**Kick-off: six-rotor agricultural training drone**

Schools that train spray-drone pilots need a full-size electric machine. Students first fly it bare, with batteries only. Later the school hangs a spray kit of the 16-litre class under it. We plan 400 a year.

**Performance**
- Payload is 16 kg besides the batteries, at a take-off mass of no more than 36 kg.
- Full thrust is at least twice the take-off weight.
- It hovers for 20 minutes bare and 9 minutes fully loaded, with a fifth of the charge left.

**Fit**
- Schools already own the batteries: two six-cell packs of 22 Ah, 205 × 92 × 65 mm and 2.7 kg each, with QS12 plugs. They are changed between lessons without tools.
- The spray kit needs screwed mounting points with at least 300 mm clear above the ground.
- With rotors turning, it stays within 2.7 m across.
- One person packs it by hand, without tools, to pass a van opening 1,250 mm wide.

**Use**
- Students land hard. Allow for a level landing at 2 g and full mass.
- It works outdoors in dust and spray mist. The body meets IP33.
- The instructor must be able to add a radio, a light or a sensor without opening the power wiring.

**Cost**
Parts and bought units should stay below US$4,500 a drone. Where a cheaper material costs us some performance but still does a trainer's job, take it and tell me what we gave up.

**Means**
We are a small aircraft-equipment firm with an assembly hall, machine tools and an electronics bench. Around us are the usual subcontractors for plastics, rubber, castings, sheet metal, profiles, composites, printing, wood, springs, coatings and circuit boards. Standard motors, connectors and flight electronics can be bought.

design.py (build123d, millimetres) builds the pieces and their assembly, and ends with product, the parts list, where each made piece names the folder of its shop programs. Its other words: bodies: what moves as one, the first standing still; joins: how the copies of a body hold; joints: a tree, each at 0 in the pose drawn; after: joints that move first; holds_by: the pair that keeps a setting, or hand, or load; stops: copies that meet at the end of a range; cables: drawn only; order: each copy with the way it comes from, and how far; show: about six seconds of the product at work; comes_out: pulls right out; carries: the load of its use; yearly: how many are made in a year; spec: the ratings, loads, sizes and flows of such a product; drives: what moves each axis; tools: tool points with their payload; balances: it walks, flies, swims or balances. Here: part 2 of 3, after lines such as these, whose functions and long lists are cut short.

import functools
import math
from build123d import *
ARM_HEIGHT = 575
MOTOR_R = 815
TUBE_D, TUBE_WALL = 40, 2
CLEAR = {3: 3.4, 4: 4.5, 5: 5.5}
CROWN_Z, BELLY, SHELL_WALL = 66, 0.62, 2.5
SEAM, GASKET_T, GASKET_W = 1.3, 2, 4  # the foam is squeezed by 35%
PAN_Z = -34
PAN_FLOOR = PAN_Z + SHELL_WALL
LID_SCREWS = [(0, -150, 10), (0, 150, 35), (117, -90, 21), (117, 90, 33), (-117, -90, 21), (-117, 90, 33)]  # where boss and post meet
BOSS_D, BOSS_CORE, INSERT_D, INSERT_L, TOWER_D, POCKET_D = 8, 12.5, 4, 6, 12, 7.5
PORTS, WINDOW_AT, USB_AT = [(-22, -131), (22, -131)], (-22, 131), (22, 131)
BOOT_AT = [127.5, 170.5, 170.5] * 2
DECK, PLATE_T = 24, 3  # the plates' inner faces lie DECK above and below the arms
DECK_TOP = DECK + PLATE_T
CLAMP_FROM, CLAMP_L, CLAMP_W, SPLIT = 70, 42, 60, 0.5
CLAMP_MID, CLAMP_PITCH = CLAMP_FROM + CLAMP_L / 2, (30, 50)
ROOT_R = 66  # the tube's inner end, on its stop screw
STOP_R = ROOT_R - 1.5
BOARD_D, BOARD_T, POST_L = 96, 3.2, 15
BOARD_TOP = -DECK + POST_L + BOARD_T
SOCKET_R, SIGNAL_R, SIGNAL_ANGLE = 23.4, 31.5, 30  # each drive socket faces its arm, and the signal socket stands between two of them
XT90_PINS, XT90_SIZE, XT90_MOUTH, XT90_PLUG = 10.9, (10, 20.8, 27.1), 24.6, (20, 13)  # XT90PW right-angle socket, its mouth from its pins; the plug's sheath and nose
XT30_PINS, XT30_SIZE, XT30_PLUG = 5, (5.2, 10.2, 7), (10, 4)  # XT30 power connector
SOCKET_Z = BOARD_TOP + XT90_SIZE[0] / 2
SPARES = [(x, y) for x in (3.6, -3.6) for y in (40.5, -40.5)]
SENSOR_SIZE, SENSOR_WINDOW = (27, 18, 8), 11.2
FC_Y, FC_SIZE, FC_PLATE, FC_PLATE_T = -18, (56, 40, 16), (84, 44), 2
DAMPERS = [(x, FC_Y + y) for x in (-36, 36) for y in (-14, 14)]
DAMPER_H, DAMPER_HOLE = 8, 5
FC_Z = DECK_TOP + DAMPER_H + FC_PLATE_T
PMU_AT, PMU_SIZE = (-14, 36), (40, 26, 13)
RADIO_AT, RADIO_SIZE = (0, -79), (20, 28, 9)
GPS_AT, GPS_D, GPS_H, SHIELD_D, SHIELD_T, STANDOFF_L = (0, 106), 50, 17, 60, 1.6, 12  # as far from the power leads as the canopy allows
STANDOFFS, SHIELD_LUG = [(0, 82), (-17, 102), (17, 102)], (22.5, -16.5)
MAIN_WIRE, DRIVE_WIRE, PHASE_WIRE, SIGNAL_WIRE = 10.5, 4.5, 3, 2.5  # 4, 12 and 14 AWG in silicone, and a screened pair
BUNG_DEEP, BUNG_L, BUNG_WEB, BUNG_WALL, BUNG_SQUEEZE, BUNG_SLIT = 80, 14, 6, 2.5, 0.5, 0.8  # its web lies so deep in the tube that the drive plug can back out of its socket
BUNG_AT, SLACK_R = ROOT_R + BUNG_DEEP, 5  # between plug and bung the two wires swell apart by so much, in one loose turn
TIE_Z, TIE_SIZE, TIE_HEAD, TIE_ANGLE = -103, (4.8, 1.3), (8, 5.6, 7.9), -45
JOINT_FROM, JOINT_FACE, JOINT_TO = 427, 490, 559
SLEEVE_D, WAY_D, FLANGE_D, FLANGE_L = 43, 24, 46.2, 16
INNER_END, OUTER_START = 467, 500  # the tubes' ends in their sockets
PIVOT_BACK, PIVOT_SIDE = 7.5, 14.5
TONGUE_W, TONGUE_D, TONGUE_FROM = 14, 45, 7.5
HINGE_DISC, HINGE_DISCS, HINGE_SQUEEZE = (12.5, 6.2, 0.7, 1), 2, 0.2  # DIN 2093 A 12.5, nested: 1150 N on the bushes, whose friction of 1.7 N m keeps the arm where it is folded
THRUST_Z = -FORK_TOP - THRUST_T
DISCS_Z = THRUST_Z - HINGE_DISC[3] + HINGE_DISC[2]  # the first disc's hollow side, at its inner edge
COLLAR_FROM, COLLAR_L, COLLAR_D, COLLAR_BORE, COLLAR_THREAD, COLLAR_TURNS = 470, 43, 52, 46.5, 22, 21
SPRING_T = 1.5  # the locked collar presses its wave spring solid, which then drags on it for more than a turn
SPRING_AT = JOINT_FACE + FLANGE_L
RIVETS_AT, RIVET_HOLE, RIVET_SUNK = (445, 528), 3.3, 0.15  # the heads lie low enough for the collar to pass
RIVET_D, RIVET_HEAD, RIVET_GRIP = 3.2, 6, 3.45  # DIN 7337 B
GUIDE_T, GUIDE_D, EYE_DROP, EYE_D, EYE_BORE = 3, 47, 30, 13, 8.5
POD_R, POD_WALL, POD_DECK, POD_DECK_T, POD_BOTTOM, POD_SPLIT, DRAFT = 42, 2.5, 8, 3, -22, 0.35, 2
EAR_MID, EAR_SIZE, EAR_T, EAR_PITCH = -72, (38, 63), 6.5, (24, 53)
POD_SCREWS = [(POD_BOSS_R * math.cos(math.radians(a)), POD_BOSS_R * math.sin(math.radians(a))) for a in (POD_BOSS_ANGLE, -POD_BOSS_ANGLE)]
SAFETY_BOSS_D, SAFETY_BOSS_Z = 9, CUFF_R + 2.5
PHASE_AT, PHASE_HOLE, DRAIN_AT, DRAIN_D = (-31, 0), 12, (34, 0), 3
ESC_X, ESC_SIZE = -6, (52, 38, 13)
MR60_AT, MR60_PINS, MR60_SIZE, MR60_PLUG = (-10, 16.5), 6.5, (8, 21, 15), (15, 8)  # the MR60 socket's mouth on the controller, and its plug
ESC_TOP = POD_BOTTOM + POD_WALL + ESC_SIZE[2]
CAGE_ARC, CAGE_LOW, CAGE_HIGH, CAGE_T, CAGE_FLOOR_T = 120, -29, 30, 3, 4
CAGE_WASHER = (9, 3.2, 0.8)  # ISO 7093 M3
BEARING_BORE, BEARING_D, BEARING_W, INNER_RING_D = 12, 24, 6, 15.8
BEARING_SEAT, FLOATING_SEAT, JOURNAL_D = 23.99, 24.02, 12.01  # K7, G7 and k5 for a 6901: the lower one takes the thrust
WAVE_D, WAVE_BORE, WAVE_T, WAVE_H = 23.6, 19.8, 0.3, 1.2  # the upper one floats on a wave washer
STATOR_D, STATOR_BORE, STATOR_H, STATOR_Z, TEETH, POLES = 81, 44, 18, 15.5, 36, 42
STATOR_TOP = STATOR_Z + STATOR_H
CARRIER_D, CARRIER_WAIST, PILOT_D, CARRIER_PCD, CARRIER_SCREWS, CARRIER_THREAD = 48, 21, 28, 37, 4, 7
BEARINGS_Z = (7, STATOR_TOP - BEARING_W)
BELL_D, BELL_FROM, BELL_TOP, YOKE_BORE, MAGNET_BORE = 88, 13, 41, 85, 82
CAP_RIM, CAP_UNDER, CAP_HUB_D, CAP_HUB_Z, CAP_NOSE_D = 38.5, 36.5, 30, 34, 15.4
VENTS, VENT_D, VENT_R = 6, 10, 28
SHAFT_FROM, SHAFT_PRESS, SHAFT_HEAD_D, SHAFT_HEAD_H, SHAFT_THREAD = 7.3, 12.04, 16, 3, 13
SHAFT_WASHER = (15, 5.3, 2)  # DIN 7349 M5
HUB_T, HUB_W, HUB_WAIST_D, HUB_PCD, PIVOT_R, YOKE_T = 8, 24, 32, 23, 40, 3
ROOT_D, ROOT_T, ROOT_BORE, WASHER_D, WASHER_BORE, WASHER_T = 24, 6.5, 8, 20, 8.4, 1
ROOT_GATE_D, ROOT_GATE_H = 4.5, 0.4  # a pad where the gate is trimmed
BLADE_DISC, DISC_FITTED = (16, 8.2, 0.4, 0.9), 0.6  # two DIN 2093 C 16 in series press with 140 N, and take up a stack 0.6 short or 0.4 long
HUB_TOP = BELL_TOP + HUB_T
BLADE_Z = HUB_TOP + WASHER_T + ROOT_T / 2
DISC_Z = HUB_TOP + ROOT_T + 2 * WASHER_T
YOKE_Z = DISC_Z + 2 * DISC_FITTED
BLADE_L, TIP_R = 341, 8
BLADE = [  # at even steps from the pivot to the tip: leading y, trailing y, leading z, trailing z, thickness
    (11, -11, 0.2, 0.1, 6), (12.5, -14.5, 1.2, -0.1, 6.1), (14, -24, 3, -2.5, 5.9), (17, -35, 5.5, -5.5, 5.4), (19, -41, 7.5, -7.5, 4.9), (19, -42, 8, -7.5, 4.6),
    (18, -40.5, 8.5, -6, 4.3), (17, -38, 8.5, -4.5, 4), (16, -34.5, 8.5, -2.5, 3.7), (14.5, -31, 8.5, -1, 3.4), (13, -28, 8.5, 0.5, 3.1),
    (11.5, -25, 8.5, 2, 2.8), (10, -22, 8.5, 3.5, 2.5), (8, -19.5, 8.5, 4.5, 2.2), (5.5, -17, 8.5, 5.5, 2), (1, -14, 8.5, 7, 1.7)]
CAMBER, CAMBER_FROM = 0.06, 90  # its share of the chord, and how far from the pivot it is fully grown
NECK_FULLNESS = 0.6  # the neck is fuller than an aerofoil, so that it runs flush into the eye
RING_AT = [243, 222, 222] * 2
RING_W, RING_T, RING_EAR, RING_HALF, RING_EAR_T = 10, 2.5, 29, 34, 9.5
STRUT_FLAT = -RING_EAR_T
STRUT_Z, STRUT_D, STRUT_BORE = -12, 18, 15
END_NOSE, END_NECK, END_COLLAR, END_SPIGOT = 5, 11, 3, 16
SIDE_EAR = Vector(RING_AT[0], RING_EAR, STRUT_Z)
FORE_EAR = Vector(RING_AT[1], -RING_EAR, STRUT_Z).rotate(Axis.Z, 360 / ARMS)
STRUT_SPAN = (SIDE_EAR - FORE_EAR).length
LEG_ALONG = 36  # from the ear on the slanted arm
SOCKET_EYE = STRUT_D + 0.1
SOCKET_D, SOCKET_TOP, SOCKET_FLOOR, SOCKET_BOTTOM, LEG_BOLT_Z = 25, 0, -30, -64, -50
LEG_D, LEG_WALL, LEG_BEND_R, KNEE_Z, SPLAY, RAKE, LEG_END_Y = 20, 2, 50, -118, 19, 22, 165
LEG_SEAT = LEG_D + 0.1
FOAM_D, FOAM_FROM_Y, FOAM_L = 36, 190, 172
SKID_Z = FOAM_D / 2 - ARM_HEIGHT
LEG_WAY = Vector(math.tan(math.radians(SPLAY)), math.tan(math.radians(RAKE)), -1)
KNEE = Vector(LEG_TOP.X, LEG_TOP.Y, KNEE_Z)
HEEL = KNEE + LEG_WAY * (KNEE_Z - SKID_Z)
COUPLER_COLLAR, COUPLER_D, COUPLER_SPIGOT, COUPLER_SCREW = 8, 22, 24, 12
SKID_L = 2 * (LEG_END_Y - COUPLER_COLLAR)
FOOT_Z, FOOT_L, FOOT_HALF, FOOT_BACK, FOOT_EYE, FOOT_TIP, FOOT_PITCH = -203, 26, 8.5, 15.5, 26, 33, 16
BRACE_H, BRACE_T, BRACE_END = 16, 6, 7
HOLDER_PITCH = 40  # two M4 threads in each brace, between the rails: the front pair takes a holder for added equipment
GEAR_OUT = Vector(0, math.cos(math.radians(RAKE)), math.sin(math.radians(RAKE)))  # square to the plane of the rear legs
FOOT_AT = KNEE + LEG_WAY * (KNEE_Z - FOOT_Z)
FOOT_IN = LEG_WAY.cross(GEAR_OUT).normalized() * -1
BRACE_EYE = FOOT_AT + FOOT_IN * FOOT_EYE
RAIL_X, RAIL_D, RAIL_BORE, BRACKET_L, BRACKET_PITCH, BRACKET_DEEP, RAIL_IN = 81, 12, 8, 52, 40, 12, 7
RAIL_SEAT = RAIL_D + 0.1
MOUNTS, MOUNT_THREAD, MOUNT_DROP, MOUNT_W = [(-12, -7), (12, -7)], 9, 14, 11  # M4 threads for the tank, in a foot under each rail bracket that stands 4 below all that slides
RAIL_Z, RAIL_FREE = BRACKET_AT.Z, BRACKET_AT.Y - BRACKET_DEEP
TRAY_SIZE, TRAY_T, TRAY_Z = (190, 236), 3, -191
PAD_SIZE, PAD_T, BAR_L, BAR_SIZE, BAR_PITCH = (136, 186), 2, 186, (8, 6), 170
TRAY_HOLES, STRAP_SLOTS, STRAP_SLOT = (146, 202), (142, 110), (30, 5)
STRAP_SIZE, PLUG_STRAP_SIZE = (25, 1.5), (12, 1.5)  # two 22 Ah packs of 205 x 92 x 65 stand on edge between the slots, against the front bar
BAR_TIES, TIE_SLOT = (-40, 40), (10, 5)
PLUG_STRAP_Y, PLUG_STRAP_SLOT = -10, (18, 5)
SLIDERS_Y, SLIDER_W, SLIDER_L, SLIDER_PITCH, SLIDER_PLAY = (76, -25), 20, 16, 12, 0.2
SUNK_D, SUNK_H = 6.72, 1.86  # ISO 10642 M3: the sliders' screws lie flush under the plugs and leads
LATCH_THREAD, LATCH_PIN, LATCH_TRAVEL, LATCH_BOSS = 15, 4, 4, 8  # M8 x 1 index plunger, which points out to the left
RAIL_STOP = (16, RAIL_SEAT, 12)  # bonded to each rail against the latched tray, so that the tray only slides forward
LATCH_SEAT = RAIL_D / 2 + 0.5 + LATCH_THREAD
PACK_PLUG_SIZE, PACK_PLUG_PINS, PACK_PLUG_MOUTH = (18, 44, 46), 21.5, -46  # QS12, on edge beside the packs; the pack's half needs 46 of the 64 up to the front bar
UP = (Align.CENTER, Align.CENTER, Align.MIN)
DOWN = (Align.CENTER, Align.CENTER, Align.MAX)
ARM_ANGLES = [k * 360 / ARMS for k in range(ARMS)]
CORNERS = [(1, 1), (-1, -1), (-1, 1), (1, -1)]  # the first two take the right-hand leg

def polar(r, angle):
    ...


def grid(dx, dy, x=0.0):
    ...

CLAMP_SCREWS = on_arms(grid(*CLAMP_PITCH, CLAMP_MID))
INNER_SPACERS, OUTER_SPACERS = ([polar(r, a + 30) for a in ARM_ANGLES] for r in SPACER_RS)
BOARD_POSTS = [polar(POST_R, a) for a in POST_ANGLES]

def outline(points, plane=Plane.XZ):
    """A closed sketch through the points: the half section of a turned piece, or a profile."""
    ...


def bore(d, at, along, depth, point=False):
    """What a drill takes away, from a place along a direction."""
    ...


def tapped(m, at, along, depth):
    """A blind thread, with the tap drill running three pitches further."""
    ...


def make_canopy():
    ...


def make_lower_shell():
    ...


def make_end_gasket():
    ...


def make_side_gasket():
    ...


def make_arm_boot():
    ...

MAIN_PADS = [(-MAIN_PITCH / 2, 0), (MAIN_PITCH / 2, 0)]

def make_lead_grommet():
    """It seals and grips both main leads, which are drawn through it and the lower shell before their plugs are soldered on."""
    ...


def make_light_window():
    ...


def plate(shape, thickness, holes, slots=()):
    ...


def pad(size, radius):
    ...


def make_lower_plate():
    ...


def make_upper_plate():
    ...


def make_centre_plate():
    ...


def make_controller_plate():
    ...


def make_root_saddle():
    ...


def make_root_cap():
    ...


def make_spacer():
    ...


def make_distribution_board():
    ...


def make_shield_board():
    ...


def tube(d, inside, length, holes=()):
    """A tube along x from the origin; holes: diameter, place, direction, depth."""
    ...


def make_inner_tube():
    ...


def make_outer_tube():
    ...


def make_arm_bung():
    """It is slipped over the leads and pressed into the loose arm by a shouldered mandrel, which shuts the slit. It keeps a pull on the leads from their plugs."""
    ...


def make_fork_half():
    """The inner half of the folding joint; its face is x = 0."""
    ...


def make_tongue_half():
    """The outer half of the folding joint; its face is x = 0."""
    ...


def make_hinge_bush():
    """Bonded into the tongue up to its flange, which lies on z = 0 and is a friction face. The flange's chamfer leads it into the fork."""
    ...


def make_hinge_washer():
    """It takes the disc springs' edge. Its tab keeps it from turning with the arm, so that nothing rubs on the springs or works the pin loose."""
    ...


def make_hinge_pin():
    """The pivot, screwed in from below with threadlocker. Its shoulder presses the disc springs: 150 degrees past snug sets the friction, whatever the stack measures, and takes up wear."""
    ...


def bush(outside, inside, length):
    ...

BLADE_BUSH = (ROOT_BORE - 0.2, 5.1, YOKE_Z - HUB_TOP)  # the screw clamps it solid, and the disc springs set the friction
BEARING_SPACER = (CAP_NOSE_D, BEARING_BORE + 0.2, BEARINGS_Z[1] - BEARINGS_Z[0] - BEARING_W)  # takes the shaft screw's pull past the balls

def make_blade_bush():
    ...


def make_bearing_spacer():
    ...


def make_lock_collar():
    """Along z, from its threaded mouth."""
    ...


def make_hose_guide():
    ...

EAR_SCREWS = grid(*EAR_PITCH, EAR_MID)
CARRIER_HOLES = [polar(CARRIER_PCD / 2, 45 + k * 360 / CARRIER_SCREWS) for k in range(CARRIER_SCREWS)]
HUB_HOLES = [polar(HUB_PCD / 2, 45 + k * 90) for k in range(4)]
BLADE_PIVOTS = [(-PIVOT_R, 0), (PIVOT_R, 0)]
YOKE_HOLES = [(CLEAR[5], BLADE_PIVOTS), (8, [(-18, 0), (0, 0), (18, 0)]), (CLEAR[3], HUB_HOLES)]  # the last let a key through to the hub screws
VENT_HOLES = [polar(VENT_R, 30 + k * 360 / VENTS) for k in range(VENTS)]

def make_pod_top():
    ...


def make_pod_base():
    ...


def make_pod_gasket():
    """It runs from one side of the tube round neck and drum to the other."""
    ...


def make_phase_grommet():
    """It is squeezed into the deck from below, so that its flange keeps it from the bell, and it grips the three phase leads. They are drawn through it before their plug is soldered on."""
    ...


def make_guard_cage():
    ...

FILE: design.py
def make_stator_carrier():
    foot, seat, loose, waist = POD_DECK - POD_DECK_T, BEARING_SEAT / 2, FLOATING_SEAT / 2, CARRIER_WAIST / 2
    pilot, drum = PILOT_D / 2 - 0.03, STATOR_BORE / 2 - 0.03
    with BuildPart() as carrier:
        revolve(outline([(seat + 0.3, foot), (pilot - 0.3, foot), (pilot, foot + 0.3), (pilot, POD_DECK), (CARRIER_D / 2, POD_DECK), (CARRIER_D / 2, STATOR_Z), (drum, STATOR_Z), (drum, STATOR_TOP - 0.5),
                         (drum - 0.5, STATOR_TOP), (loose + 0.3, STATOR_TOP), (loose, STATOR_TOP - 0.3), (loose, BEARINGS_Z[1] - WAVE_H), (waist, BEARINGS_Z[1] - WAVE_H), (waist, BEARINGS_Z[0] + BEARING_W),
                         (seat, BEARINGS_Z[0] + BEARING_W), (seat, foot + 0.3)]), Axis.Z)
        for at in CARRIER_HOLES:
            add(tapped(3, (*at, POD_DECK), (0, 0, 1), CARRIER_THREAD), mode=Mode.SUBTRACT)
    return carrier.part


def make_bell_cap():
    r, spigot, hole = BELL_D / 2, YOKE_BORE / 2 - 0.03, BEARING_BORE / 2
    with BuildPart() as cap:
        revolve(outline([(hole, STATOR_TOP), (CAP_NOSE_D / 2, STATOR_TOP), (CAP_NOSE_D / 2, CAP_HUB_Z), (CAP_HUB_D / 2, CAP_HUB_Z), (CAP_HUB_D / 2, CAP_UNDER), (spigot - 0.3, CAP_UNDER), (spigot, CAP_UNDER + 0.3),
                         (spigot, CAP_RIM), (r, CAP_RIM), (r, BELL_TOP - 1.5), (r - 1.5, BELL_TOP), (hole + 0.5, BELL_TOP), (hole, BELL_TOP - 0.5)]), Axis.Z)
        with Locations(*VENT_HOLES):
            Hole(VENT_D / 2)
        with Locations(*HUB_HOLES):
            Hole(3 / 2)
    return cap.part


def make_rotor_shaft():
    r, head = JOURNAL_D / 2, SHAFT_HEAD_D / 2 - 0.03
    with BuildPart() as shaft:
        revolve(outline([(0, SHAFT_FROM), (r - 0.5, SHAFT_FROM), (r, SHAFT_FROM + 0.5), (r, STATOR_TOP), (SHAFT_PRESS / 2, STATOR_TOP + 0.5), (SHAFT_PRESS / 2, BELL_TOP), (head, BELL_TOP),
                         (head, BELL_TOP + SHAFT_HEAD_H - 0.5), (head - 0.5, BELL_TOP + SHAFT_HEAD_H), (0, BELL_TOP + SHAFT_HEAD_H)]), Axis.Z)
        add(tapped(5, (0, 0, SHAFT_FROM), (0, 0, 1), SHAFT_THREAD), mode=Mode.SUBTRACT)
    return shaft.part


def make_propeller_hub():
    with BuildSketch() as shape:
        SlotCenterToCenter(2 * PIVOT_R, HUB_W)
        Circle(HUB_WAIST_D / 2)
        fillet(shape.vertices().filter_by(lambda v: 1 < abs(v.X) < HUB_WAIST_D / 2), 8)
    return plate(shape.sketch, HUB_T, [(SHAFT_HEAD_D, [(0, 0)]), (CLEAR[3], HUB_HOLES), (5, BLADE_PIVOTS)])


def make_hub_yoke():
    with BuildSketch() as shape:
        SlotCenterToCenter(2 * PIVOT_R, HUB_W)
    return plate(shape.sketch, YOKE_T, YOKE_HOLES)


def mean_line(s, x, lead, trail, lead_z, trail_z):
    """The middle of the blade's section at x, at the share s of the chord."""
    chord = lead - trail
    arch = CAMBER * chord * min(x / CAMBER_FROM, 1) * 4 * s * (1 - s)
    return Vector(x, lead - chord * s, lead_z + (trail_z - lead_z) * s + arch)


def aerofoil(x, *row):
    """The blade's section at x, from the leading edge over its back and home along its face."""
    *edges, thickness = row
    steps, points, grown = 16, [], min(x / CAMBER_FROM, 1)
    for k in range(steps):
        turn = 2 * math.pi * k / steps
        s = (1 - math.cos(turn)) / 2
        swell = math.copysign(abs(math.sin(turn)) ** (NECK_FULLNESS + (1 - NECK_FULLNESS) * grown), math.sin(turn))
        points.append(mean_line(s, x, *edges) + Vector(0, 0, thickness / 2 * swell * (1 + grown * (0.3 - 0.75 * s))))
    return Wire([Edge.make_spline(points, periodic=True, parameters=list(range(steps + 1)))])


def blade_root():
    """The eye, barrelled for draft to both sides."""
    r, half = ROOT_D / 2, ROOT_T / 2
    with BuildPart() as root:
        with BuildSketch(Plane.XZ):
            with BuildLine():
                Polyline((0.4 - r, half), (0, half), (0, -half), (0.4 - r, -half))
                ThreePointArc((0.4 - r, -half), (-r, 0), (0.4 - r, half))
            make_face()
        revolve(axis=Axis.Z)
    return root.part


def make_blade_ccw():
    with BuildPart() as part:
        add(Solid.make_loft([aerofoil(k * BLADE_L / (len(BLADE) - 1), *row) for k, row in enumerate(BLADE)]))
        add(blade_root())
        add(bore(ROOT_GATE_D, (-ROOT_D / 2 - ROOT_GATE_H, 0, 0), (1, 0, 0), 2))
        Hole(ROOT_BORE / 2, ROOT_T)
        with BuildSketch():  # the round tip
            with Locations((BLADE_L - TIP_R, (BLADE[-1][0] + BLADE[-1][1]) / 2)):
                Rectangle(2 * TIP_R, 4 * TIP_R, align=(Align.MIN, Align.CENTER))
                Ellipse(TIP_R - 0.1, TIP_R + 2, mode=Mode.SUBTRACT)
        extrude(amount=20, mode=Mode.SUBTRACT)
    return part.part


def make_blade_cw():
    with BuildPart() as part:
        add(mirror(make_blade_ccw(), Plane.XZ, mode=Mode.PRIVATE))
    return part.part


# ---------------------------------------------------------------- cross supports and landing gear

def make_ring_half():
    """Half a strut ring, lying flat: the tube's axis is z. The ears are high, so that their heels bear on the tube."""
    with BuildPart() as ring:
        with BuildSketch() as section:
            Circle(TUBE_D / 2 + RING_T)
            Rectangle(2 * RING_HALF, 2 * RING_EAR_T)
            fillet(section.vertices().filter_by(lambda v: abs(v.X) < RING_HALF - 1 and v.Y > 1), 3.5)
            Circle(TUBE_D / 2, mode=Mode.SUBTRACT)
            with Locations((0, SPLIT)):
                Rectangle(3 * RING_HALF, RING_HALF, align=(Align.CENTER, Align.MIN), mode=Mode.INTERSECT)
        extrude(amount=RING_W / 2, both=True)
        add([bore(CLEAR[4], (x, 0, 0), (0, 1, 0), RING_EAR_T + 3) for x in (-RING_EAR, RING_EAR)], mode=Mode.SUBTRACT)
    return ring.part


STRUT_FROM = END_NECK + END_COLLAR
STRUT_L = STRUT_SPAN - 2 * STRUT_FROM
STRUT_HOLES = [(CLEAR[4], (LEG_ALONG - STRUT_FROM, 0, STRUT_D / 2), (0, 0, -1), STRUT_D)]


def make_strut():
    return tube(STRUT_D, STRUT_BORE, STRUT_L, STRUT_HOLES)


def make_strut_end():
    """Along x, with its screw on the z axis."""
    r, spigot, tip = STRUT_BORE / 2, STRUT_BORE / 2 - 0.05, STRUT_FROM + END_SPIGOT
    with BuildPart() as end:
        revolve(outline([(-END_NOSE, 0), (-END_NOSE, r - 2), (2 - END_NOSE, r), (END_NECK, r), (END_NECK, STRUT_D / 2), (STRUT_FROM, STRUT_D / 2), (STRUT_FROM, spigot), (tip - 0.5, spigot), (tip, spigot - 0.5), (tip, 0)], Plane.XY), Axis.X)
        with Locations((END_NECK - 1, 0, STRUT_FLAT - STRUT_Z)):
            Box(STRUT_D, STRUT_D, STRUT_D, align=(Align.MAX, Align.CENTER, Align.MIN), mode=Mode.SUBTRACT)
        Hole(4 / 2)
    return end.part


def make_leg_socket():
    """The strut runs through it along x, the leg comes from below."""
    r, seat = SOCKET_D / 2, LEG_SEAT / 2
    with BuildPart() as socket:
        revolve(outline([(0, SOCKET_TOP), (r - 2, SOCKET_TOP), (r, SOCKET_TOP - 2), (r, SOCKET_BOTTOM + 1), (r - 1, SOCKET_BOTTOM), (seat + 0.5, SOCKET_BOTTOM), (seat, SOCKET_BOTTOM + 0.5), (seat, SOCKET_FLOOR), (0, SOCKET_FLOOR)]), Axis.Z)
        add([bore(SOCKET_EYE, (-SOCKET_D, 0, STRUT_Z), (1, 0, 0), 2 * SOCKET_D), bore(CLEAR[4], (0, -SOCKET_D, LEG_BOLT_Z), (0, 1, 0), 2 * SOCKET_D)], mode=Mode.SUBTRACT)
        add([bore(CLEAR[4], (0, 0, SOCKET_TOP), (0, 0, -1), -STRUT_Z), bore(4, (0, 0, STRUT_Z), (0, 0, -1), -SOCKET_FLOOR)], mode=Mode.SUBTRACT)
    return socket.part


def flipped(v, sx, sy=1):
    return Vector(sx * v.X, sy * v.Y, v.Z)


STRUT_WAY = (SIDE_EAR - FORE_EAR).normalized()
LEG_BOLT_WAY = Vector(-STRUT_WAY.Y, STRUT_WAY.X, 0)  # outward, square to the strut


def leg_corners(hand):
    """The rear leg on the right (hand 1) or left."""
    return [flipped(p, hand) for p in (Vector(KNEE.X, KNEE.Y, SOCKET_FLOOR), KNEE, HEEL, Vector(HEEL.X, LEG_END_Y, SKID_Z))]


def leg_holes(hand):
    holes = [(CLEAR[4], Vector(KNEE.X, KNEE.Y, LEG_BOLT_Z) + LEG_BOLT_WAY * LEG_D / 2, -LEG_BOLT_WAY, LEG_D), (CLEAR[4], Vector(HEEL.X - LEG_D / 2, LEG_END_Y + COUPLER_SCREW, SKID_Z), Vector(1, 0, 0), 4)]
    for s in (1, -1):
        at = FOOT_AT + LEG_WAY.normalized() * s * FOOT_PITCH / 2 - FOOT_IN * LEG_D / 2
        holes.append((CLEAR[3], at, FOOT_IN, LEG_D))
    return [(d, flipped(at, hand), flipped(way, hand), depth) for d, at, way, depth in holes]


def leg_path(hand):
    with BuildLine() as path:
        FilletPolyline(*leg_corners(hand), radius=LEG_BEND_R)
    return Wire(path.edges())


def swept(path, outside, inside, holes=()):
    with BuildPart() as part:
        with BuildSketch(Plane(path @ 0, z_dir=path % 0)):
            Circle(outside / 2)
            Circle(inside / 2, mode=Mode.SUBTRACT)
        sweep(path=path)
        for d, at, way, depth in holes:
            add(bore(d, at - way, way, depth + 2), mode=Mode.SUBTRACT)
    return part.part


def make_right_leg():
    return swept(leg_path(1), LEG_D, LEG_D - 2 * LEG_WALL, leg_holes(1))


def make_left_leg():
    return swept(leg_path(-1), LEG_D, LEG_D - 2 * LEG_WALL, leg_holes(-1))


def heel_plane(sx, sy):
    """The plane of the bend at a leg's foot: x along the skid to its middle, y up the leg."""
    along = Vector(0, -sy, 0)
    return Plane(flipped(HEEL, sx, sy), x_dir=along, z_dir=along.cross(-flipped(LEG_WAY, sx, sy)))


def make_skid_sleeve():
    """A length of foam tube, as it sits round the bend."""
    up = heel_plane(1, 1).to_local_coords(KNEE).normalized()
    with BuildLine() as line:
        FilletPolyline((HEEL.Y - FOAM_FROM_Y, 0, 0), (0, 0, 0), (up.X * 200, up.Y * 200, 0), radius=LEG_BEND_R)
    path = Wire(line.edges())
    return swept(path.trim(0, FOAM_L / path.length), FOAM_D, LEG_D - 0.4)


SKID_HOLES = [(CLEAR[4], (x, 0, LEG_D / 2), (0, 0, -1), 4) for x in (COUPLER_SCREW, SKID_L - COUPLER_SCREW)]


def make_skid():
    return tube(LEG_D, LEG_D - 2 * LEG_WALL, SKID_L, SKID_HOLES)


def make_skid_coupler():
    r, mid, tip = LEG_D / 2 - LEG_WALL - 0.15, COUPLER_COLLAR / 2, COUPLER_COLLAR / 2 + COUPLER_SPIGOT
    half = [(0, tip), (r - 1, tip), (r, tip - 1), (r, mid), (COUPLER_D / 2, mid)]
    with BuildPart() as coupler:
        revolve(outline(half + [(x, -z) for x, z in half[::-1]]), Axis.Z)
        add([bore(4, (-LEG_D, 0, s * (mid + COUPLER_SCREW)), (1, 0, 0), 2 * LEG_D) for s in (1, -1)], mode=Mode.SUBTRACT)
    return coupler.part


def foot_section():
    """As extruded: a saddle on the leg, and a tongue behind the brace."""
    with BuildSketch() as section:
        Polygon((7, -FOOT_HALF), (FOOT_BACK, -FOOT_HALF), (FOOT_BACK, BRACE_T / 2), (FOOT_TIP, BRACE_T / 2), (FOOT_TIP, FOOT_HALF), (7, FOOT_HALF), align=None)
        fillet(section.vertices().filter_by(lambda v: v.X > 8), 0.8)
        Circle(LEG_D / 2, mode=Mode.SUBTRACT)
    return section.sketch


def make_brace_foot():
    with BuildPart() as foot:
        extrude(foot_section(), FOOT_L / 2, both=True)
        add([bore(3, (0, 0, s * FOOT_PITCH / 2), (1, 0, 0), FOOT_BACK + 1) for s in (1, -1)], mode=Mode.SUBTRACT)
        add(bore(4, (FOOT_EYE, 0, 0), (0, 1, 0), 2 * FOOT_HALF), mode=Mode.SUBTRACT)
    return foot.part


BRACE_L = 2 * round(BRACE_EYE.X + BRACE_END)
BRACKET_HOLES = [s * RAIL_X + t * BRACKET_PITCH / 2 for s in (-1, 1) for t in (-1, 1)]
BRACE_HOLES = [-BRACE_EYE.X, BRACE_EYE.X, *BRACKET_HOLES]


def make_brace():
    with BuildPart() as brace:
        Box(BRACE_L, BRACE_H, BRACE_T)
        with Locations(*[(x, 0) for x in BRACE_HOLES]):
            Hole(CLEAR[4] / 2)
        with GridLocations(HOLDER_PITCH, 0, 2, 1):
            Hole(4 / 2)
    return brace.part


def bracket_section():
    """As extruded: the slanted back lies on the brace, the upright face takes the rail, and the foot the tank."""
    lean = BRACE_H / 2 * math.tan(math.radians(RAKE))
    with BuildSketch(Plane.YZ) as section:
        Polygon((-BRACKET_DEEP, -MOUNT_DROP), (MOUNT_W - BRACKET_DEEP, -MOUNT_DROP), (lean, -BRACE_H / 2), (-lean, BRACE_H / 2), (-BRACKET_DEEP, BRACE_H / 2), align=None)
        fillet(section.vertices(), 1)
    return section.sketch


def make_rail_bracket():
    with BuildPart() as bracket:
        extrude(bracket_section(), BRACKET_L / 2, both=True)
        add(bore(RAIL_SEAT, (0, -BRACKET_DEEP, 0), (0, 1, 0), RAIL_IN, point=True), mode=Mode.SUBTRACT)
        add([bore(4, Vector(s * BRACKET_PITCH / 2, 0, 0) + GEAR_OUT, -GEAR_OUT, 18) for s in (1, -1)], mode=Mode.SUBTRACT)
        for at in MOUNTS:
            add(tapped(4, (*at, -MOUNT_DROP), (0, 0, 1), MOUNT_THREAD), mode=Mode.SUBTRACT)
    return bracket.part


RAIL_L = 2 * (RAIL_FREE + RAIL_IN)
RAIL_HOLES = [(LATCH_PIN + 0.5, (RAIL_L / 2 + SLIDERS_Y[0], RAIL_D / 2, 0), (0, -1, 0), 4)]


def make_rail():
    return tube(RAIL_D, RAIL_BORE, RAIL_L, RAIL_HOLES)


def make_rail_stop():
    return bush(*RAIL_STOP)


SLIDER_H, SLIDER_THREAD = TRAY_Z - RAIL_Z, 9


def slider(latch):
    """The rail runs along z; the tray lies on top, at y = SLIDER_H. The latch's boss stands out toward -x."""
    half = SLIDER_W / 2
    left = [(-LATCH_SEAT, LATCH_BOSS), (-LATCH_SEAT, -half)] if latch else [(-half, -half)]
    with BuildPart() as part:
        with BuildSketch() as section:
            Polygon((half, -half), (half, SLIDER_H), (-half, SLIDER_H), *left, align=None)
            fillet(section.vertices().group_by(Axis.Y)[0], 3 if latch else 8)
            Circle((RAIL_D + SLIDER_PLAY) / 2, mode=Mode.SUBTRACT)
        extrude(amount=SLIDER_L / 2, both=True)
        for s in (1, -1):
            add(tapped(3, (s * SLIDER_PITCH / 2, SLIDER_H, 0), (0, -1, 0), SLIDER_THREAD), mode=Mode.SUBTRACT)
        if latch:
            add(bore(8, (0, 0, 0), (-1, 0, 0), LATCH_SEAT), mode=Mode.SUBTRACT)
    return part.part


def make_slider():
    return slider(latch=False)


def make_latch_slider():
    return slider(latch=True)


SLIDERS = [(x, y) for y in SLIDERS_Y for x in (-RAIL_X, RAIL_X)]  # the first carries the latch
SLIDER_SCREWS = [(x + s * SLIDER_PITCH / 2, y) for x, y in SLIDERS for s in (-1, 1)]
BAR_Y = (TRAY_SIZE[1] - BAR_SIZE[0]) / 2
BAR_SCREWS = grid(BAR_PITCH, 2 * BAR_Y)
TRAY_OPENINGS = [(CLEAR[3], SLIDER_SCREWS + BAR_SCREWS), (9, grid(*TRAY_HOLES))]
BAR_INSIDE = BAR_Y - BAR_SIZE[0] / 2
TRAY_SLOTS = [(at, *STRAP_SLOT, 90) for at in grid(*STRAP_SLOTS)] + [((x, BAR_INSIDE - MAIN_WIRE - TIE_SLOT[1] / 2), *TIE_SLOT, 0) for x in BAR_TIES]
TRAY_SLOTS += [((s * STRAP_SLOTS[0] / 2, PLUG_STRAP_Y), *PLUG_STRAP_SLOT, 90) for s in (-1, 1)]


def make_battery_tray():
    with BuildPart() as tray:
        add(plate(pad(TRAY_SIZE, 3), TRAY_T, TRAY_OPENINGS, TRAY_SLOTS))
        with Locations(*[(*at, TRAY_T) for at in SLIDER_SCREWS]):
            CounterSinkHole(CLEAR[3] / 2, SUNK_D / 2, TRAY_T, 90)
    return tray.part


def make_tray_pad():
    with BuildPart() as mat:
        extrude(pad(PAD_SIZE, 6), PAD_T)
    return mat.part


def make_edge_bar():
    with BuildPart() as bar:
        Box(BAR_L, *BAR_SIZE)
        with GridLocations(BAR_PITCH, 0, 2, 1):
            Hole(3 / 2)
    return bar.part


# ---------------------------------------------------------------- bought parts

def make_button_screw(m, length):
    """ISO 7380."""
    head, high, key = {3: (5.7, 1.65, 2), 4: (7.6, 2.2, 2.5), 5: (9.5, 2.75, 3)}[m]
    with BuildPart() as screw:
        with BuildSketch(Plane.XZ):
            with BuildLine():
                Polyline((0.3 * head, high), (0, high), (0, -length), (0.39 * m, -length), (m / 2, 0.12 * m - length), (m / 2, 0), (head / 2, 0), (head / 2, 0.15 * high))
                RadiusArc((head / 2, 0.15 * high), (0.3 * head, high), -0.5 * head)
            make_face()
        revolve(axis=Axis.Z)
        with BuildSketch(Plane.XY.offset(high)):
            RegularPolygon(key / 2, 6, major_radius=False)
        extrude(amount=-0.6 * high, mode=Mode.SUBTRACT)
    return screw.part


def make_cap_screw(m, length):
    """ISO 4762."""
    head, key = {3: (5.5, 2.5), 4: (7, 3)}[m]
    with BuildPart() as screw:
        revolve(outline([(0, m), (0, -length), (0.39 * m, -length), (m / 2, 0.12 * m - length), (m / 2, 0), (head / 2, 0), (head / 2, 0.9 * m), (head / 2 - 0.1 * m, m)]), Axis.Z)
        with BuildSketch(Plane.XY.offset(m)):
            RegularPolygon(key / 2, 6, major_radius=False)
        extrude(amount=-0.55 * m, mode=Mode.SUBTRACT)
    return screw.part


def make_sunk_screw(length):
    """ISO 10642 M3; the top of its head is z = 0."""
    m, key = 3, 2
    with BuildPart() as screw:
        revolve(outline([(0, 0), (0, -length), (0.39 * m, -length), (m / 2, 0.12 * m - length), (m / 2, -SUNK_H), (SUNK_D / 2, 0)]), Axis.Z)
        with BuildSketch():
            RegularPolygon(key / 2, 6, major_radius=False)
        extrude(amount=-0.6 * SUNK_H, mode=Mode.SUBTRACT)
    return screw.part


def make_hexagon(flats, high, hole, collar=0.0):
    """A nut or standoff; collar: the height of a lock nut's nylon ring."""
    with BuildPart() as nut:
        with BuildSketch():
            RegularPolygon(flats / 2, 6, major_radius=False)
        extrude(amount=high)
        if collar:
            Cylinder(0.47 * flats, high + collar, align=UP)
        Hole(hole / 2)
    return nut.part


def make_ring(outside, inside, high):
    """A washer, sleeve or bearing ring."""
    with BuildPart() as ring:
        Cylinder(outside / 2, high, align=UP)
        Hole(inside / 2)
    return ring.part


def make_insert():
    with BuildPart() as insert:
        Cylinder(INSERT_D / 2, INSERT_L, align=DOWN)
        Hole(3 / 2)
    return insert.part


def make_rivet():
    """Countersunk and set, with the mandrel's stub in it."""
    r, head, back = RIVET_D / 2, RIVET_HEAD / 2 - 0.05, -RIVET_GRIP
    with BuildPart() as rivet:
        revolve(outline([(0, -0.5), (1, -0.5), (1, 0.05), (head, 0.05), (head, -0.03), (r, -0.81), (r, back), (2.3, back - 0.6), (2.3, back - 1.6), (r, back - 3.2), (0, back - 3.2)]), Axis.Z)
    return rivet.part


def make_disc_spring(outside, inside, thickness, free):
    """Unloaded, with its inner edge on z = 0."""
    with BuildPart() as spring:
        revolve(outline([(inside / 2, 0), (inside / 2, -thickness), (outside / 2, -free), (outside / 2, thickness - free)]), Axis.Z)
    return spring.part


def make_wave_washer():
    """Three waves, at its working height."""
    def rim_at(d):
        wave = (WAVE_H - WAVE_T) / 2
        return Edge.make_spline([(*polar(d / 2, a), wave + wave * math.cos(math.radians(3 * a))) for a in range(0, 360, 10)], periodic=True)

    with BuildPart() as washer:
        extrude(Face.make_surface_from_curves(rim_at(WAVE_BORE), rim_at(WAVE_D)), WAVE_T, dir=(0, 0, 1))
    return washer.part


def make_stator():
    with BuildPart() as stator:
        with BuildSketch():
            Circle(STATOR_BORE / 2 + 5)
            with PolarLocations(STATOR_D / 2 - 8, TEETH):
                Rectangle(14, 2.2)
            with PolarLocations(STATOR_D / 2 - 0.7, TEETH):
                Rectangle(1.2, 5.4)  # pole shoes
            Circle(STATOR_BORE / 2, mode=Mode.SUBTRACT)
        extrude(amount=STATOR_H)
        with PolarLocations(STATOR_D / 2 - 7.5, TEETH):
            with Locations((0, 0, STATOR_H / 2)):
                Box(11, 4.4, STATOR_H + 4.6)  # coils
    return stator.part


def make_magnet_ring():
    with BuildPart() as ring:
        with Locations((0, 0, BELL_FROM)):
            Cylinder(BELL_D / 2, CAP_RIM - BELL_FROM, align=UP)
        Hole(YOKE_BORE / 2)
        with BuildSketch(Plane.XY.offset(STATOR_Z)):
            with PolarLocations(MAGNET_BORE / 2 + 1, POLES):
                Rectangle(2, 5)
        extrude(amount=STATOR_H)
    return ring.part


def make_case(size, radius=3):
    """An electronic unit in its case."""
    with BuildPart() as case:
        extrude(pad(size, radius), size[2])
        chamfer(case.faces().sort_by(Axis.Z)[-1].edges(), 1)
    return case.part


def make_satellite_receiver():
    with BuildPart() as puck:
        revolve(outline([(0, 0), (14, 0), (14, 3), (GPS_D / 2, 3), (GPS_D / 2, GPS_H - 4), (GPS_D / 2 - 4, GPS_H), (0, GPS_H)]), Axis.Z)
    return puck.part


def keyed(size, inset=0.0):
    """The outline of an XT or QS connector: two corners are cut off as its key, beside the minus pin, which lies toward +y."""
    with BuildSketch() as sketch:
        Rectangle(size[0] - 2 * inset, size[1] - 2 * inset)
        chamfer(sketch.vertices().group_by(Axis.Y)[-1], 0.28 * size[0] - 0.6 * inset)
    return sketch.sketch


def make_socket(size, nose):
    """A shroud whose mouth is z = 0, for a plug with so long a nose."""
    with BuildPart() as socket:
        extrude(keyed(size), -size[2])
        extrude(keyed(size, 1), -nose - 0.3, mode=Mode.SUBTRACT)
    return socket.part


def make_plug(size, sheath, nose):
    with BuildPart() as plug:
        extrude(keyed(size), sheath)
        extrude(keyed(size, 0.98), -nose)
    return plug.part


def make_drive_socket():
    """It lies on the board, and its pins are bent down into it."""
    with BuildPart() as socket:
        add(make_socket(XT90_SIZE, XT90_PLUG[1]))
        add([bore(3.6, (XT90_SIZE[0] / 2, s * XT90_PINS / 2, -XT90_MOUTH), (1, 0, 0), BOARD_T + 1) for s in (1, -1)])
    return socket.part


def make_spare_socket():
    with BuildPart() as socket:
        add(make_socket(XT30_SIZE, XT30_PLUG[1]))
        add([bore(1.6, (0, s * XT30_PINS / 2, -XT30_SIZE[2]), (0, 0, -1), BOARD_T + 0.5) for s in (1, -1)])
    return socket.part


def make_pack_plug():
    """Its mouth is z = 0, and its leads leave at the back."""
    with BuildPart() as plug:
        extrude(pad(PACK_PLUG_SIZE, 2), -PACK_PLUG_SIZE[2])
        extrude(keyed(PACK_PLUG_SIZE, 1.5), -20, mode=Mode.SUBTRACT)
        add([bore(12, (0, s * PACK_PLUG_PINS / 2, -20), (0, 0, 1), 16) for s in (1, -1)])
    return plug.part


PHASE_SOCKET = Pos(*MR60_AT, ESC_TOP + MR60_SIZE[0] / 2) * Rot(0, 90, 0)


def make_speed_controller():
    """As it lies in the pod, with the motor's socket potted onto it."""
    with BuildPart() as controller:
        with Locations((ESC_X, 0, ESC_TOP - ESC_SIZE[2])):
            add(make_case(ESC_SIZE))
        with Locations(PHASE_SOCKET):
            add(make_socket(MR60_SIZE, MR60_PLUG[1]))
    return controller.part


def make_current_sensor():
    """The lead passes its window, along z."""
    with BuildPart() as sensor:
        with Locations(((SENSOR_SIZE[0] - SENSOR_SIZE[1]) / 2, 0)):
            add(make_case(SENSOR_SIZE))
        Hole(SENSOR_WINDOW / 2)
    return sensor.part


def make_damper():
    neck, top = DAMPER_HOLE / 2, DAMPER_H + FC_PLATE_T
    with BuildPart() as damper:
        with BuildSketch(Plane.XZ):
            with BuildLine():
                Polyline((4, DAMPER_H), (neck, DAMPER_H), (neck, top), (4, top), (3, top + 1.5), (1.2, top + 1.5), (1.2, -PLATE_T - 1.5), (3, -PLATE_T - 1.5), (4, -PLATE_T), (neck, -PLATE_T), (neck, 0), (4, 0))
                ThreePointArc((4, 0), (6, DAMPER_H / 2), (4, DAMPER_H))
            make_face()
        revolve(axis=Axis.Z)
    return damper.part


TIED_LEADS = [polar((LEG_D + MAIN_WIRE) / 2, TIE_ANGLE + a) for a in (-22, 22)]  # from the axis of the left rear leg


def make_lead_tie():
    """Drawn tight round the leg and both main leads."""
    def girth(more):
        with BuildSketch() as sketch:
            Circle(LEG_D / 2 + more)
            with Locations(*TIED_LEADS):
                Circle(MAIN_WIRE / 2 + more)
            make_hull()
        return sketch.sketch

    width, thickness = TIE_SIZE
    outside, inside = girth(thickness), girth(0)
    with BuildPart() as tie:
        extrude(outside, width / 2, both=True)
        with Locations((0, LEG_D / 2 + TIE_HEAD[1] / 2 + 0.2, 0)):
            Box(*TIE_HEAD)
        extrude(inside, width, both=True, mode=Mode.SUBTRACT)
    return tie.part


TRAY_TOP = TRAY_Z + TRAY_T
BAR_LEADS = [(BAR_INSIDE - MAIN_WIRE / 2, TRAY_TOP + MAIN_WIRE / 2), (BAR_Y, TRAY_TOP + BAR_SIZE[1] + MAIN_WIRE / 2)]  # y, z: one lead lies along the rear bar, and one on it
PLUG_INSIDE = (STRAP_SLOTS[0] + STRAP_SLOT[1]) / 2

PACK_PLUG_X = PLUG_INSIDE + PACK_PLUG_SIZE[0] / 2


def band(girth, size):
    """A strap of that width and thickness, drawn tight round an outline."""
    with BuildPart() as strap:
        with BuildSketch():
            add(girth)
            offset(amount=size[1])
            add(girth, mode=Mode.SUBTRACT)
        extrude(amount=size[0] / 2, both=True)
    return strap.part


def make_pack_strap():
    half = (STRAP_SLOTS[0] - STRAP_SLOT[1]) / 2
    return band(outline([(-half, TRAY_Z), (half, TRAY_Z), (half, TRAY_TOP + PAD_T), (-half, TRAY_TOP + PAD_T)], Plane.XY), STRAP_SIZE)


def make_plug_strap():
    """Round a pack plug and the tray's edge, through a slot of its own."""
    edge, top = TRAY_SIZE[0] / 2, TRAY_TOP + PACK_PLUG_SIZE[1]
    return band(outline([(PLUG_INSIDE, TRAY_Z), (edge, TRAY_Z), (edge, TRAY_TOP), (PLUG_INSIDE + PACK_PLUG_SIZE[0], top), (PLUG_INSIDE, top)], Plane.XY), PLUG_STRAP_SIZE)


def make_bar_tie():
    """Round the rear bar and its two leads; x runs aft."""
    front, back, (low, high) = BAR_INSIDE - MAIN_WIRE, TRAY_SIZE[1] / 2, [Vector(*at) for at in BAR_LEADS]
    with BuildSketch() as girth:
        Polygon((front, TRAY_Z), (back, TRAY_Z), (high.X + MAIN_WIRE / 2, high.Y), high, (front, low.Y), align=None)
        SlotCenterPoint((low + high) / 2, high, MAIN_WIRE)
    with BuildPart() as tie:
        add(band(girth.sketch, TIE_SIZE))
        with Locations((BAR_INSIDE, TRAY_Z, 0)):
            Box(*TIE_HEAD, align=(Align.CENTER, Align.MAX, Align.CENTER))
    return tie.part


def make_panel_socket(pins, live=False):
    """A 12 mm panel socket: the panel's back lies on z = 0, and the plug comes from +z. Live contacts are sleeves, sunk in an insulator."""
    with BuildPart() as socket:
        revolve(outline([(0, -6.5), (6, -6.5), (6, -2), (7.5, -2), (7.5, 0), (6, 0), (6, 9.5), (4.8, 9.5), (4.8, 1), (0, 1)]), Axis.Z)
        if live:
            Cylinder(4, 9, align=UP)
        if pins:
            with PolarLocations(2.7, pins, 45):
                with Locations((0, 0, 1)):
                    Cylinder(0.5, 8 if live else 6.5, align=UP, mode=Mode.SUBTRACT if live else Mode.ADD)
    return socket.part


def make_port_cap():
    with BuildPart() as cap:
        revolve(outline([(0, 11.5), (7, 11.5), (7.5, 11), (7.5, 5.5), (5.8, 5.5), (5.8, 9.5), (0, 9.5)]), Axis.Z)
    return cap.part


def make_status_light():
    with BuildPart() as light:
        Cylinder(9, 8, align=UP)
        Cylinder(6, 1.5, align=UP, mode=Mode.SUBTRACT)
    return light.part


def make_latch_body():
    with BuildPart() as body:
        Cylinder(4, LATCH_THREAD, align=DOWN)
        chamfer(body.edges().group_by(Axis.Z)[0], 0.6)
        with BuildSketch():
            RegularPolygon(5, 6, major_radius=False)
        extrude(amount=5)
        Hole(LATCH_PIN / 2 + 0.03)
    return body.part


def make_latch_plunger():
    tip, r = -LATCH_THREAD - LATCH_TRAVEL, LATCH_PIN / 2
    with BuildPart() as plunger:
        revolve(outline([(0, tip), (r - 0.3, tip), (r, tip + 0.3), (r, 5.3), (5.6, 5.3), (5.8, 11), (9, 15.5), (8.4, 18.5), (5, 21.5), (0, 22.3)]), Axis.Z)
    return plunger.part


# ---------------------------------------------------------------- places

BODY = Location((0, 0, ARM_HEIGHT))
ARM = [BODY * Rot(0, 0, a) for a in ARM_ANGLES]
POD = [arm * Pos(MOTOR_R, 0, 0) for arm in ARM]
ROTOR = [pod * Rot(0, 0, 90) for pod in POD]
BLADE_AT = [rotor * Rot(0, 0, a) * Pos(PIVOT_R, 0, 0) for rotor in ROTOR for a in (0, 180)]
DOWNWARD, ALONG_X = Rot(180, 0, 0), Rot(0, 90, 0)


def up(points, z, base=BODY):
    return [base * Pos(*p, z) for p in points]


def down(points, z, base=BODY):
    return [place * DOWNWARD for place in up(points, z, base)]


def aimed(at, z_dir, x_dir=None):
    return BODY * Location(Plane(origin=at, x_dir=x_dir, z_dir=z_dir))


def at_corners(at, z_dir, x_dir=None):
    """A place by the right rear leg, and its mirror images by the others."""
    return [aimed(flipped(at, *c), flipped(z_dir, *c), flipped(x_dir, *c) if x_dir else None) for c in CORNERS]


X, Y, Z = Vector(1, 0, 0), Vector(0, 1, 0), Vector(0, 0, 1)
FEET = [aimed(flipped(FOOT_AT, *c), flipped(FOOT_IN, *c).cross(-flipped(GEAR_OUT, *c)), flipped(FOOT_IN, *c)) for c in CORNERS]
STRUTS = at_corners(FORE_EAR, Z, STRUT_WAY)
RINGS = [arm * Pos(r, 0, 0) for arm, r in zip(ARM, RING_AT)]
FREE_EARS = [RINGS[k] * Pos(0, s * RING_EAR, 0) for k, s in ((1, 1), (2, -1), (4, 1), (5, -1))]
RIVETS = [Pos(x, s * (SLEEVE_D / 2 - RIVET_SUNK), 0) * Rot(-90 * s, 0, 0) for x in RIVETS_AT for s in (1, -1)]
LID_SEATS = [BODY * Pos(*at) for at in LID_SCREWS]
ENDS = [BODY, BODY * Rot(0, 0, 180)]
TIE_AT = (-KNEE.X, KNEE.Y)
PIVOTS = [arm * Pos(JOINT_FACE - PIVOT_BACK, PIVOT_SIDE, 0) for arm in ARM]
DRIVE_MOUTHS = [arm * Pos(SOCKET_R + XT90_MOUTH, 0, SOCKET_Z) * ALONG_X for arm in ARM]
SPARE_MOUTHS = [BODY * Pos(x, y, BOARD_TOP + XT30_SIZE[2]) * Rot(0, 0, 180 * (y > 0)) for x, y in SPARES]  # key and minus pin toward the middle
UPRIGHT = Rot(90, 0, 0)
PACK_PLUGS = [BODY * Pos(s * PACK_PLUG_X, PACK_PLUG_MOUTH, TRAY_TOP + PACK_PLUG_SIZE[1] / 2) * UPRIGHT * Rot(0, 0, a) for s, a in ((-1, 0), (1, 180))]  # minus is the left one's high pin and the right one's low pin
LATCH = BODY * Pos(SLIDERS[0][0] - LATCH_SEAT, SLIDERS[0][1], RAIL_Z) * Rot(0, -90, 0)

if __name__ == "__main__":
    def copies(piece, places):
        return [place * piece for place in places]

    def each(bases, *places):
        return [base * place for base in bases for place in places]

    def on_pods(points, z, turn=Location()):
        return each(POD, *[Pos(*p, z) * turn for p in points])

    MIDDLE = [(0, 0)]
    assembly = Compound(children=[
        BODY * make_canopy(),  # Canopy-1
        BODY * make_lower_shell(),  # Lower shell-1
        *copies(make_end_gasket(), each(ENDS, Pos(0, 0, -SEAM))),  # End gasket
        *copies(make_side_gasket(), each(ENDS, Pos(0, 0, -SEAM), Pos(0, 0, GASKET_T - SEAM) * DOWNWARD)),  # Side gasket
        *copies(make_arm_boot(), [arm * Pos(r, 0, 0) * ALONG_X for arm, r in zip(ARM, BOOT_AT)]),  # Arm boot
        *copies(make_insert(), each(LID_SEATS, DOWNWARD)),  # Canopy insert
        *copies(make_button_screw(3, 8), each(LID_SEATS, Pos(0, 0, -SHELL_WALL) * DOWNWARD)),  # Canopy screw
        *copies(make_button_screw(3, 12), down(OUTER_SPACERS, -DECK_TOP - SHELL_WALL)),  # Shell screw
        *copies(make_light_window(), up([WINDOW_AT], PAN_Z)),  # Light window
        *copies(make_status_light(), up([WINDOW_AT], PAN_FLOOR)),  # Status light
        *copies(make_panel_socket(6), down(PORTS[:1], PAN_FLOOR)),  # Accessory port
        *copies(make_panel_socket(2, live=True), down(PORTS[1:], PAN_FLOOR)),  # Power port
        *copies(make_panel_socket(0), down([USB_AT], PAN_FLOOR)),  # USB socket
        *copies(make_hexagon(14, 2, 12), down([*PORTS, USB_AT], PAN_Z)),  # Port nut
        *copies(make_port_cap(), down([*PORTS, USB_AT], PAN_FLOOR)),  # Port cap
        BODY * make_lead_grommet(),  # Lead grommet-1

        *copies(make_lower_plate(), up(MIDDLE, -DECK_TOP)),  # Lower plate
        *copies(make_upper_plate(), up(MIDDLE, DECK)),  # Upper plate
        *copies(make_centre_plate(), up(MIDDLE, DECK)),  # Centre plate
        *copies(make_root_saddle(), each(ARM, Pos(CLAMP_MID, 0, 0) * DOWNWARD)),  # Root saddle
        *copies(make_root_cap(), each(ARM, Pos(CLAMP_MID, 0, 0))),  # Root cap
        *copies(make_button_screw(4, 12), down(CLAMP_SCREWS, -DECK_TOP)),  # Saddle screw
        *copies(make_button_screw(4, 35), up(CLAMP_SCREWS, DECK_TOP)),  # Clamp screw
        *copies(make_button_screw(4, 10), each(ARM, Pos(CLAMP_MID, 0, DECK_TOP))),  # Safety screw
        *copies(make_button_screw(3, 10), each(ARM, Pos(STOP_R, 0, -DECK_TOP) * DOWNWARD)),  # Stop screw
        *copies(make_hexagon(5.5, 2.4, 3), each(ARM, Pos(STOP_R, 0, -DECK) * Rot(0, 0, 30))),  # Stop nut
        *copies(make_spacer(), up(INNER_SPACERS + OUTER_SPACERS, 0)),  # Spacer
        *copies(make_button_screw(3, 10), down(INNER_SPACERS, -DECK_TOP) + up(OUTER_SPACERS + INNER_SPACERS, DECK_TOP)),  # Spacer screw
        *copies(make_distribution_board(), up(MIDDLE, BOARD_TOP - BOARD_T)),  # Distribution board
        *copies(make_hexagon(5.5, POST_L, 3), up(BOARD_POSTS, -DECK)),  # Board post
        *copies(make_button_screw(3, 30), down(BOARD_POSTS, -DECK_TOP)),  # Board screw
        *copies(make_hexagon(5.5, 2.4, 3, 1.6), up(BOARD_POSTS, BOARD_TOP)),  # Board nut
        *copies(make_drive_socket(), DRIVE_MOUTHS),  # Drive socket
        *copies(make_plug(XT90_SIZE, *XT90_PLUG), DRIVE_MOUTHS),  # Drive plug
        *copies(make_spare_socket(), SPARE_MOUTHS),  # Spare socket
        *copies(make_plug(XT30_SIZE, *XT30_PLUG), SPARE_MOUTHS[:2]),  # Spare plug
        *copies(make_current_sensor(), up(MAIN_PADS[1:], -DECK)),  # Current sensor
        *copies(make_damper(), up(DAMPERS, DECK_TOP)),  # Damper
        *copies(make_controller_plate(), up([(0, FC_Y)], DECK_TOP + DAMPER_H)),  # Controller plate
        *copies(make_case(FC_SIZE), up([(0, FC_Y)], FC_Z)),  # Flight controller
        *copies(make_case(PMU_SIZE), up([PMU_AT], DECK_TOP)),  # Power module
        *copies(make_case(RADIO_SIZE), up([RADIO_AT], DECK_TOP)),  # Radio receiver
        *copies(make_hexagon(5.5, STANDOFF_L, 3), up(STANDOFFS, DECK_TOP)),  # Standoff
        *copies(make_button_screw(3, 8), down(STANDOFFS, DECK) + up(STANDOFFS, DECK_TOP + STANDOFF_L + SHIELD_T)),  # Standoff screw
        *copies(make_shield_board(), up([GPS_AT], DECK_TOP + STANDOFF_L)),  # Shield board
        *copies(make_satellite_receiver(), up([GPS_AT], DECK_TOP + STANDOFF_L + SHIELD_T)),  # Satellite receiver

        *copies(make_inner_tube(), each(ARM, Pos(ROOT_R, 0, 0))),  # Inner tube
        *copies(make_outer_tube(), each(ARM, Pos(OUTER_START, 0, 0))),  # Outer tube
        *copies(make_arm_bung(), each(ARM, Pos(BUNG_AT + BUNG_WEB, 0, 0) * Rot(0, -90, 0))),  # Arm bung
        *copies(make_fork_half(), each(ARM, Pos(JOINT_FACE, 0, 0))),  # Fork half
        *copies(make_tongue_half(), each(ARM, Pos(JOINT_FACE, 0, 0))),  # Tongue half
        *copies(make_hinge_bush(), each(PIVOTS, Pos(0, 0, TONGUE_W / 2), DOWNWARD * Pos(0, 0, TONGUE_W / 2))),  # Hinge bush
        *copies(make_hinge_washer(), each(PIVOTS, Pos(0, 0, THRUST_Z))),  # Hinge washer
        *copies(make_disc_spring(*HINGE_DISC), each(PIVOTS, *[Pos(0, 0, DISCS_Z - (k + 1) * HINGE_DISC[2]) * DOWNWARD for k in range(HINGE_DISCS)])),  # Hinge spring
        *copies(make_hinge_pin(), PIVOTS),  # Hinge pin
        *copies(make_lock_collar(), each(ARM, Pos(COLLAR_FROM, 0, 0) * ALONG_X)),  # Lock collar
        *copies(make_ring(FLANGE_D - 0.2, SLEEVE_D + 0.4, SPRING_T), each(ARM, Pos(SPRING_AT, 0, 0) * ALONG_X)),  # Collar spring
        *copies(make_rivet(), each(ARM, *RIVETS)),  # Rivet
        *copies(make_hose_guide(), each(ARM, Location(Plane((JOINT_FROM - GUIDE_T, 0, 0), Y, X)), Location(Plane((JOINT_TO + GUIDE_T, 0, 0), -Y, -X)))),  # Hose guide

        *copies(make_pod_top(), POD),  # Pod top
        *copies(make_pod_base(), POD),  # Pod base
        *copies(make_pod_gasket(), on_pods(MIDDLE, -POD_SPLIT)),  # Pod gasket
        *copies(make_guard_cage(), POD),  # Guard cage
        *copies(make_cap_screw(3, 12), on_pods(EAR_SCREWS, EAR_T)),  # Cuff screw
        *copies(make_button_screw(4, 8), on_pods([(EAR_MID, 0)], SAFETY_BOSS_Z)),  # Cuff safety screw
        *copies(make_ring(*CAGE_WASHER), on_pods(POD_SCREWS, CAGE_LOW - CAGE_FLOOR_T, DOWNWARD)),  # Cage washer
        *copies(make_cap_screw(3, 40), on_pods(POD_SCREWS, CAGE_LOW - CAGE_FLOOR_T - CAGE_WASHER[2], DOWNWARD)),  # Pod screw
        *copies(make_phase_grommet(), on_pods([PHASE_AT], POD_DECK - POD_DECK_T)),  # Phase grommet
        *copies(make_speed_controller(), POD),  # Speed controller
        *copies(make_plug(MR60_SIZE, *MR60_PLUG), each(POD, PHASE_SOCKET)),  # Phase plug
        *copies(make_stator_carrier(), POD),  # Stator carrier
        *copies(make_cap_screw(3, 8), on_pods(CARRIER_HOLES, POD_DECK - POD_DECK_T, DOWNWARD)),  # Carrier screw
        *copies(make_stator(), on_pods(MIDDLE, STATOR_Z)),  # Stator
        *copies(make_ring(BEARING_D, INNER_RING_D + 0.2, BEARING_W), each(POD, *[Pos(0, 0, z) for z in BEARINGS_Z])),  # Bearing outer ring
        *copies(make_ring(INNER_RING_D, BEARING_BORE, BEARING_W), each(POD, *[Pos(0, 0, z) for z in BEARINGS_Z])),  # Bearing inner ring
        *copies(make_wave_washer(), on_pods(MIDDLE, BEARINGS_Z[1] - WAVE_H)),  # Bearing spring
        *copies(make_bearing_spacer(), on_pods(MIDDLE, BEARINGS_Z[1] - BEARING_SPACER[2] / 2)),  # Bearing spacer
        *copies(make_magnet_ring(), ROTOR),  # Magnet ring
        *copies(make_bell_cap(), ROTOR),  # Bell cap
        *copies(make_rotor_shaft(), ROTOR),  # Rotor shaft
        *copies(make_ring(*SHAFT_WASHER), on_pods(MIDDLE, BEARINGS_Z[0], DOWNWARD)),  # Shaft washer
        *copies(make_button_screw(5, 12), on_pods(MIDDLE, BEARINGS_Z[0] - SHAFT_WASHER[2], DOWNWARD)),  # Shaft screw
        *copies(make_propeller_hub(), each(ROTOR, Pos(0, 0, BELL_TOP))),  # Propeller hub
        *copies(make_cap_screw(3, 14), each(ROTOR, *[Pos(*p, HUB_TOP) for p in HUB_HOLES])),  # Hub screw
        *copies(make_hub_yoke(), each(ROTOR, Pos(0, 0, YOKE_Z))),  # Hub yoke
        *copies(make_blade_bush(), each(BLADE_AT, Pos(0, 0, HUB_TOP + BLADE_BUSH[2] / 2))),  # Blade bush
        *copies(make_ring(WASHER_D, WASHER_BORE, WASHER_T), each(BLADE_AT, Pos(0, 0, HUB_TOP), Pos(0, 0, DISC_Z - WASHER_T))),  # Blade washer
        *copies(make_disc_spring(*BLADE_DISC), each(BLADE_AT, Pos(0, 0, DISC_Z + DISC_FITTED), Pos(0, 0, DISC_Z + DISC_FITTED) * DOWNWARD)),  # Blade spring
        *copies(make_button_screw(5, 20), each(BLADE_AT, Pos(0, 0, YOKE_Z + YOKE_T))),  # Blade screw
        *copies(make_blade_ccw(), each([p for k, p in enumerate(BLADE_AT) if k % 4 < 2], Pos(0, 0, BLADE_Z))),  # Blade CCW
        *copies(make_blade_cw(), each([p for k, p in enumerate(BLADE_AT) if k % 4 > 1], Pos(0, 0, BLADE_Z))),  # Blade CW

        *copies(make_ring_half(), each(RINGS, Location(Plane.YZ), DOWNWARD * Location(Plane.YZ))),  # Ring half
        *copies(make_button_screw(4, 25), each(RINGS, Pos(0, -RING_EAR, RING_EAR_T), Pos(0, RING_EAR, RING_EAR_T))),  # Ring screw
        *copies(make_hexagon(7, 3.2, 4, 1.8), each(FREE_EARS, Pos(0, 0, STRUT_FLAT) * DOWNWARD)),  # Ring nut
        *copies(make_strut(), each(STRUTS, Pos(STRUT_FROM, 0, 0))),  # Strut
        *copies(make_strut_end(), each(STRUTS, Location(), Pos(STRUT_SPAN, 0, 0) * Rot(0, 0, 180))),  # Strut end
        *copies(make_leg_socket(), each(STRUTS, Pos(LEG_ALONG, 0, -STRUT_Z))),  # Leg socket
        *copies(make_button_screw(4, 30), each(STRUTS, Pos(LEG_ALONG, 0, SOCKET_TOP - STRUT_Z))),  # Socket screw
        *copies(make_button_screw(4, 30), at_corners(Vector(KNEE.X, KNEE.Y, LEG_BOLT_Z) + LEG_BOLT_WAY * SOCKET_D / 2, LEG_BOLT_WAY)),  # Leg bolt
        *copies(make_hexagon(7, 3.2, 4, 1.8), at_corners(Vector(KNEE.X, KNEE.Y, LEG_BOLT_Z) - LEG_BOLT_WAY * SOCKET_D / 2, -LEG_BOLT_WAY)),  # Leg nut
        *copies(make_right_leg(), ENDS),  # Right leg
        *copies(make_left_leg(), ENDS),  # Left leg
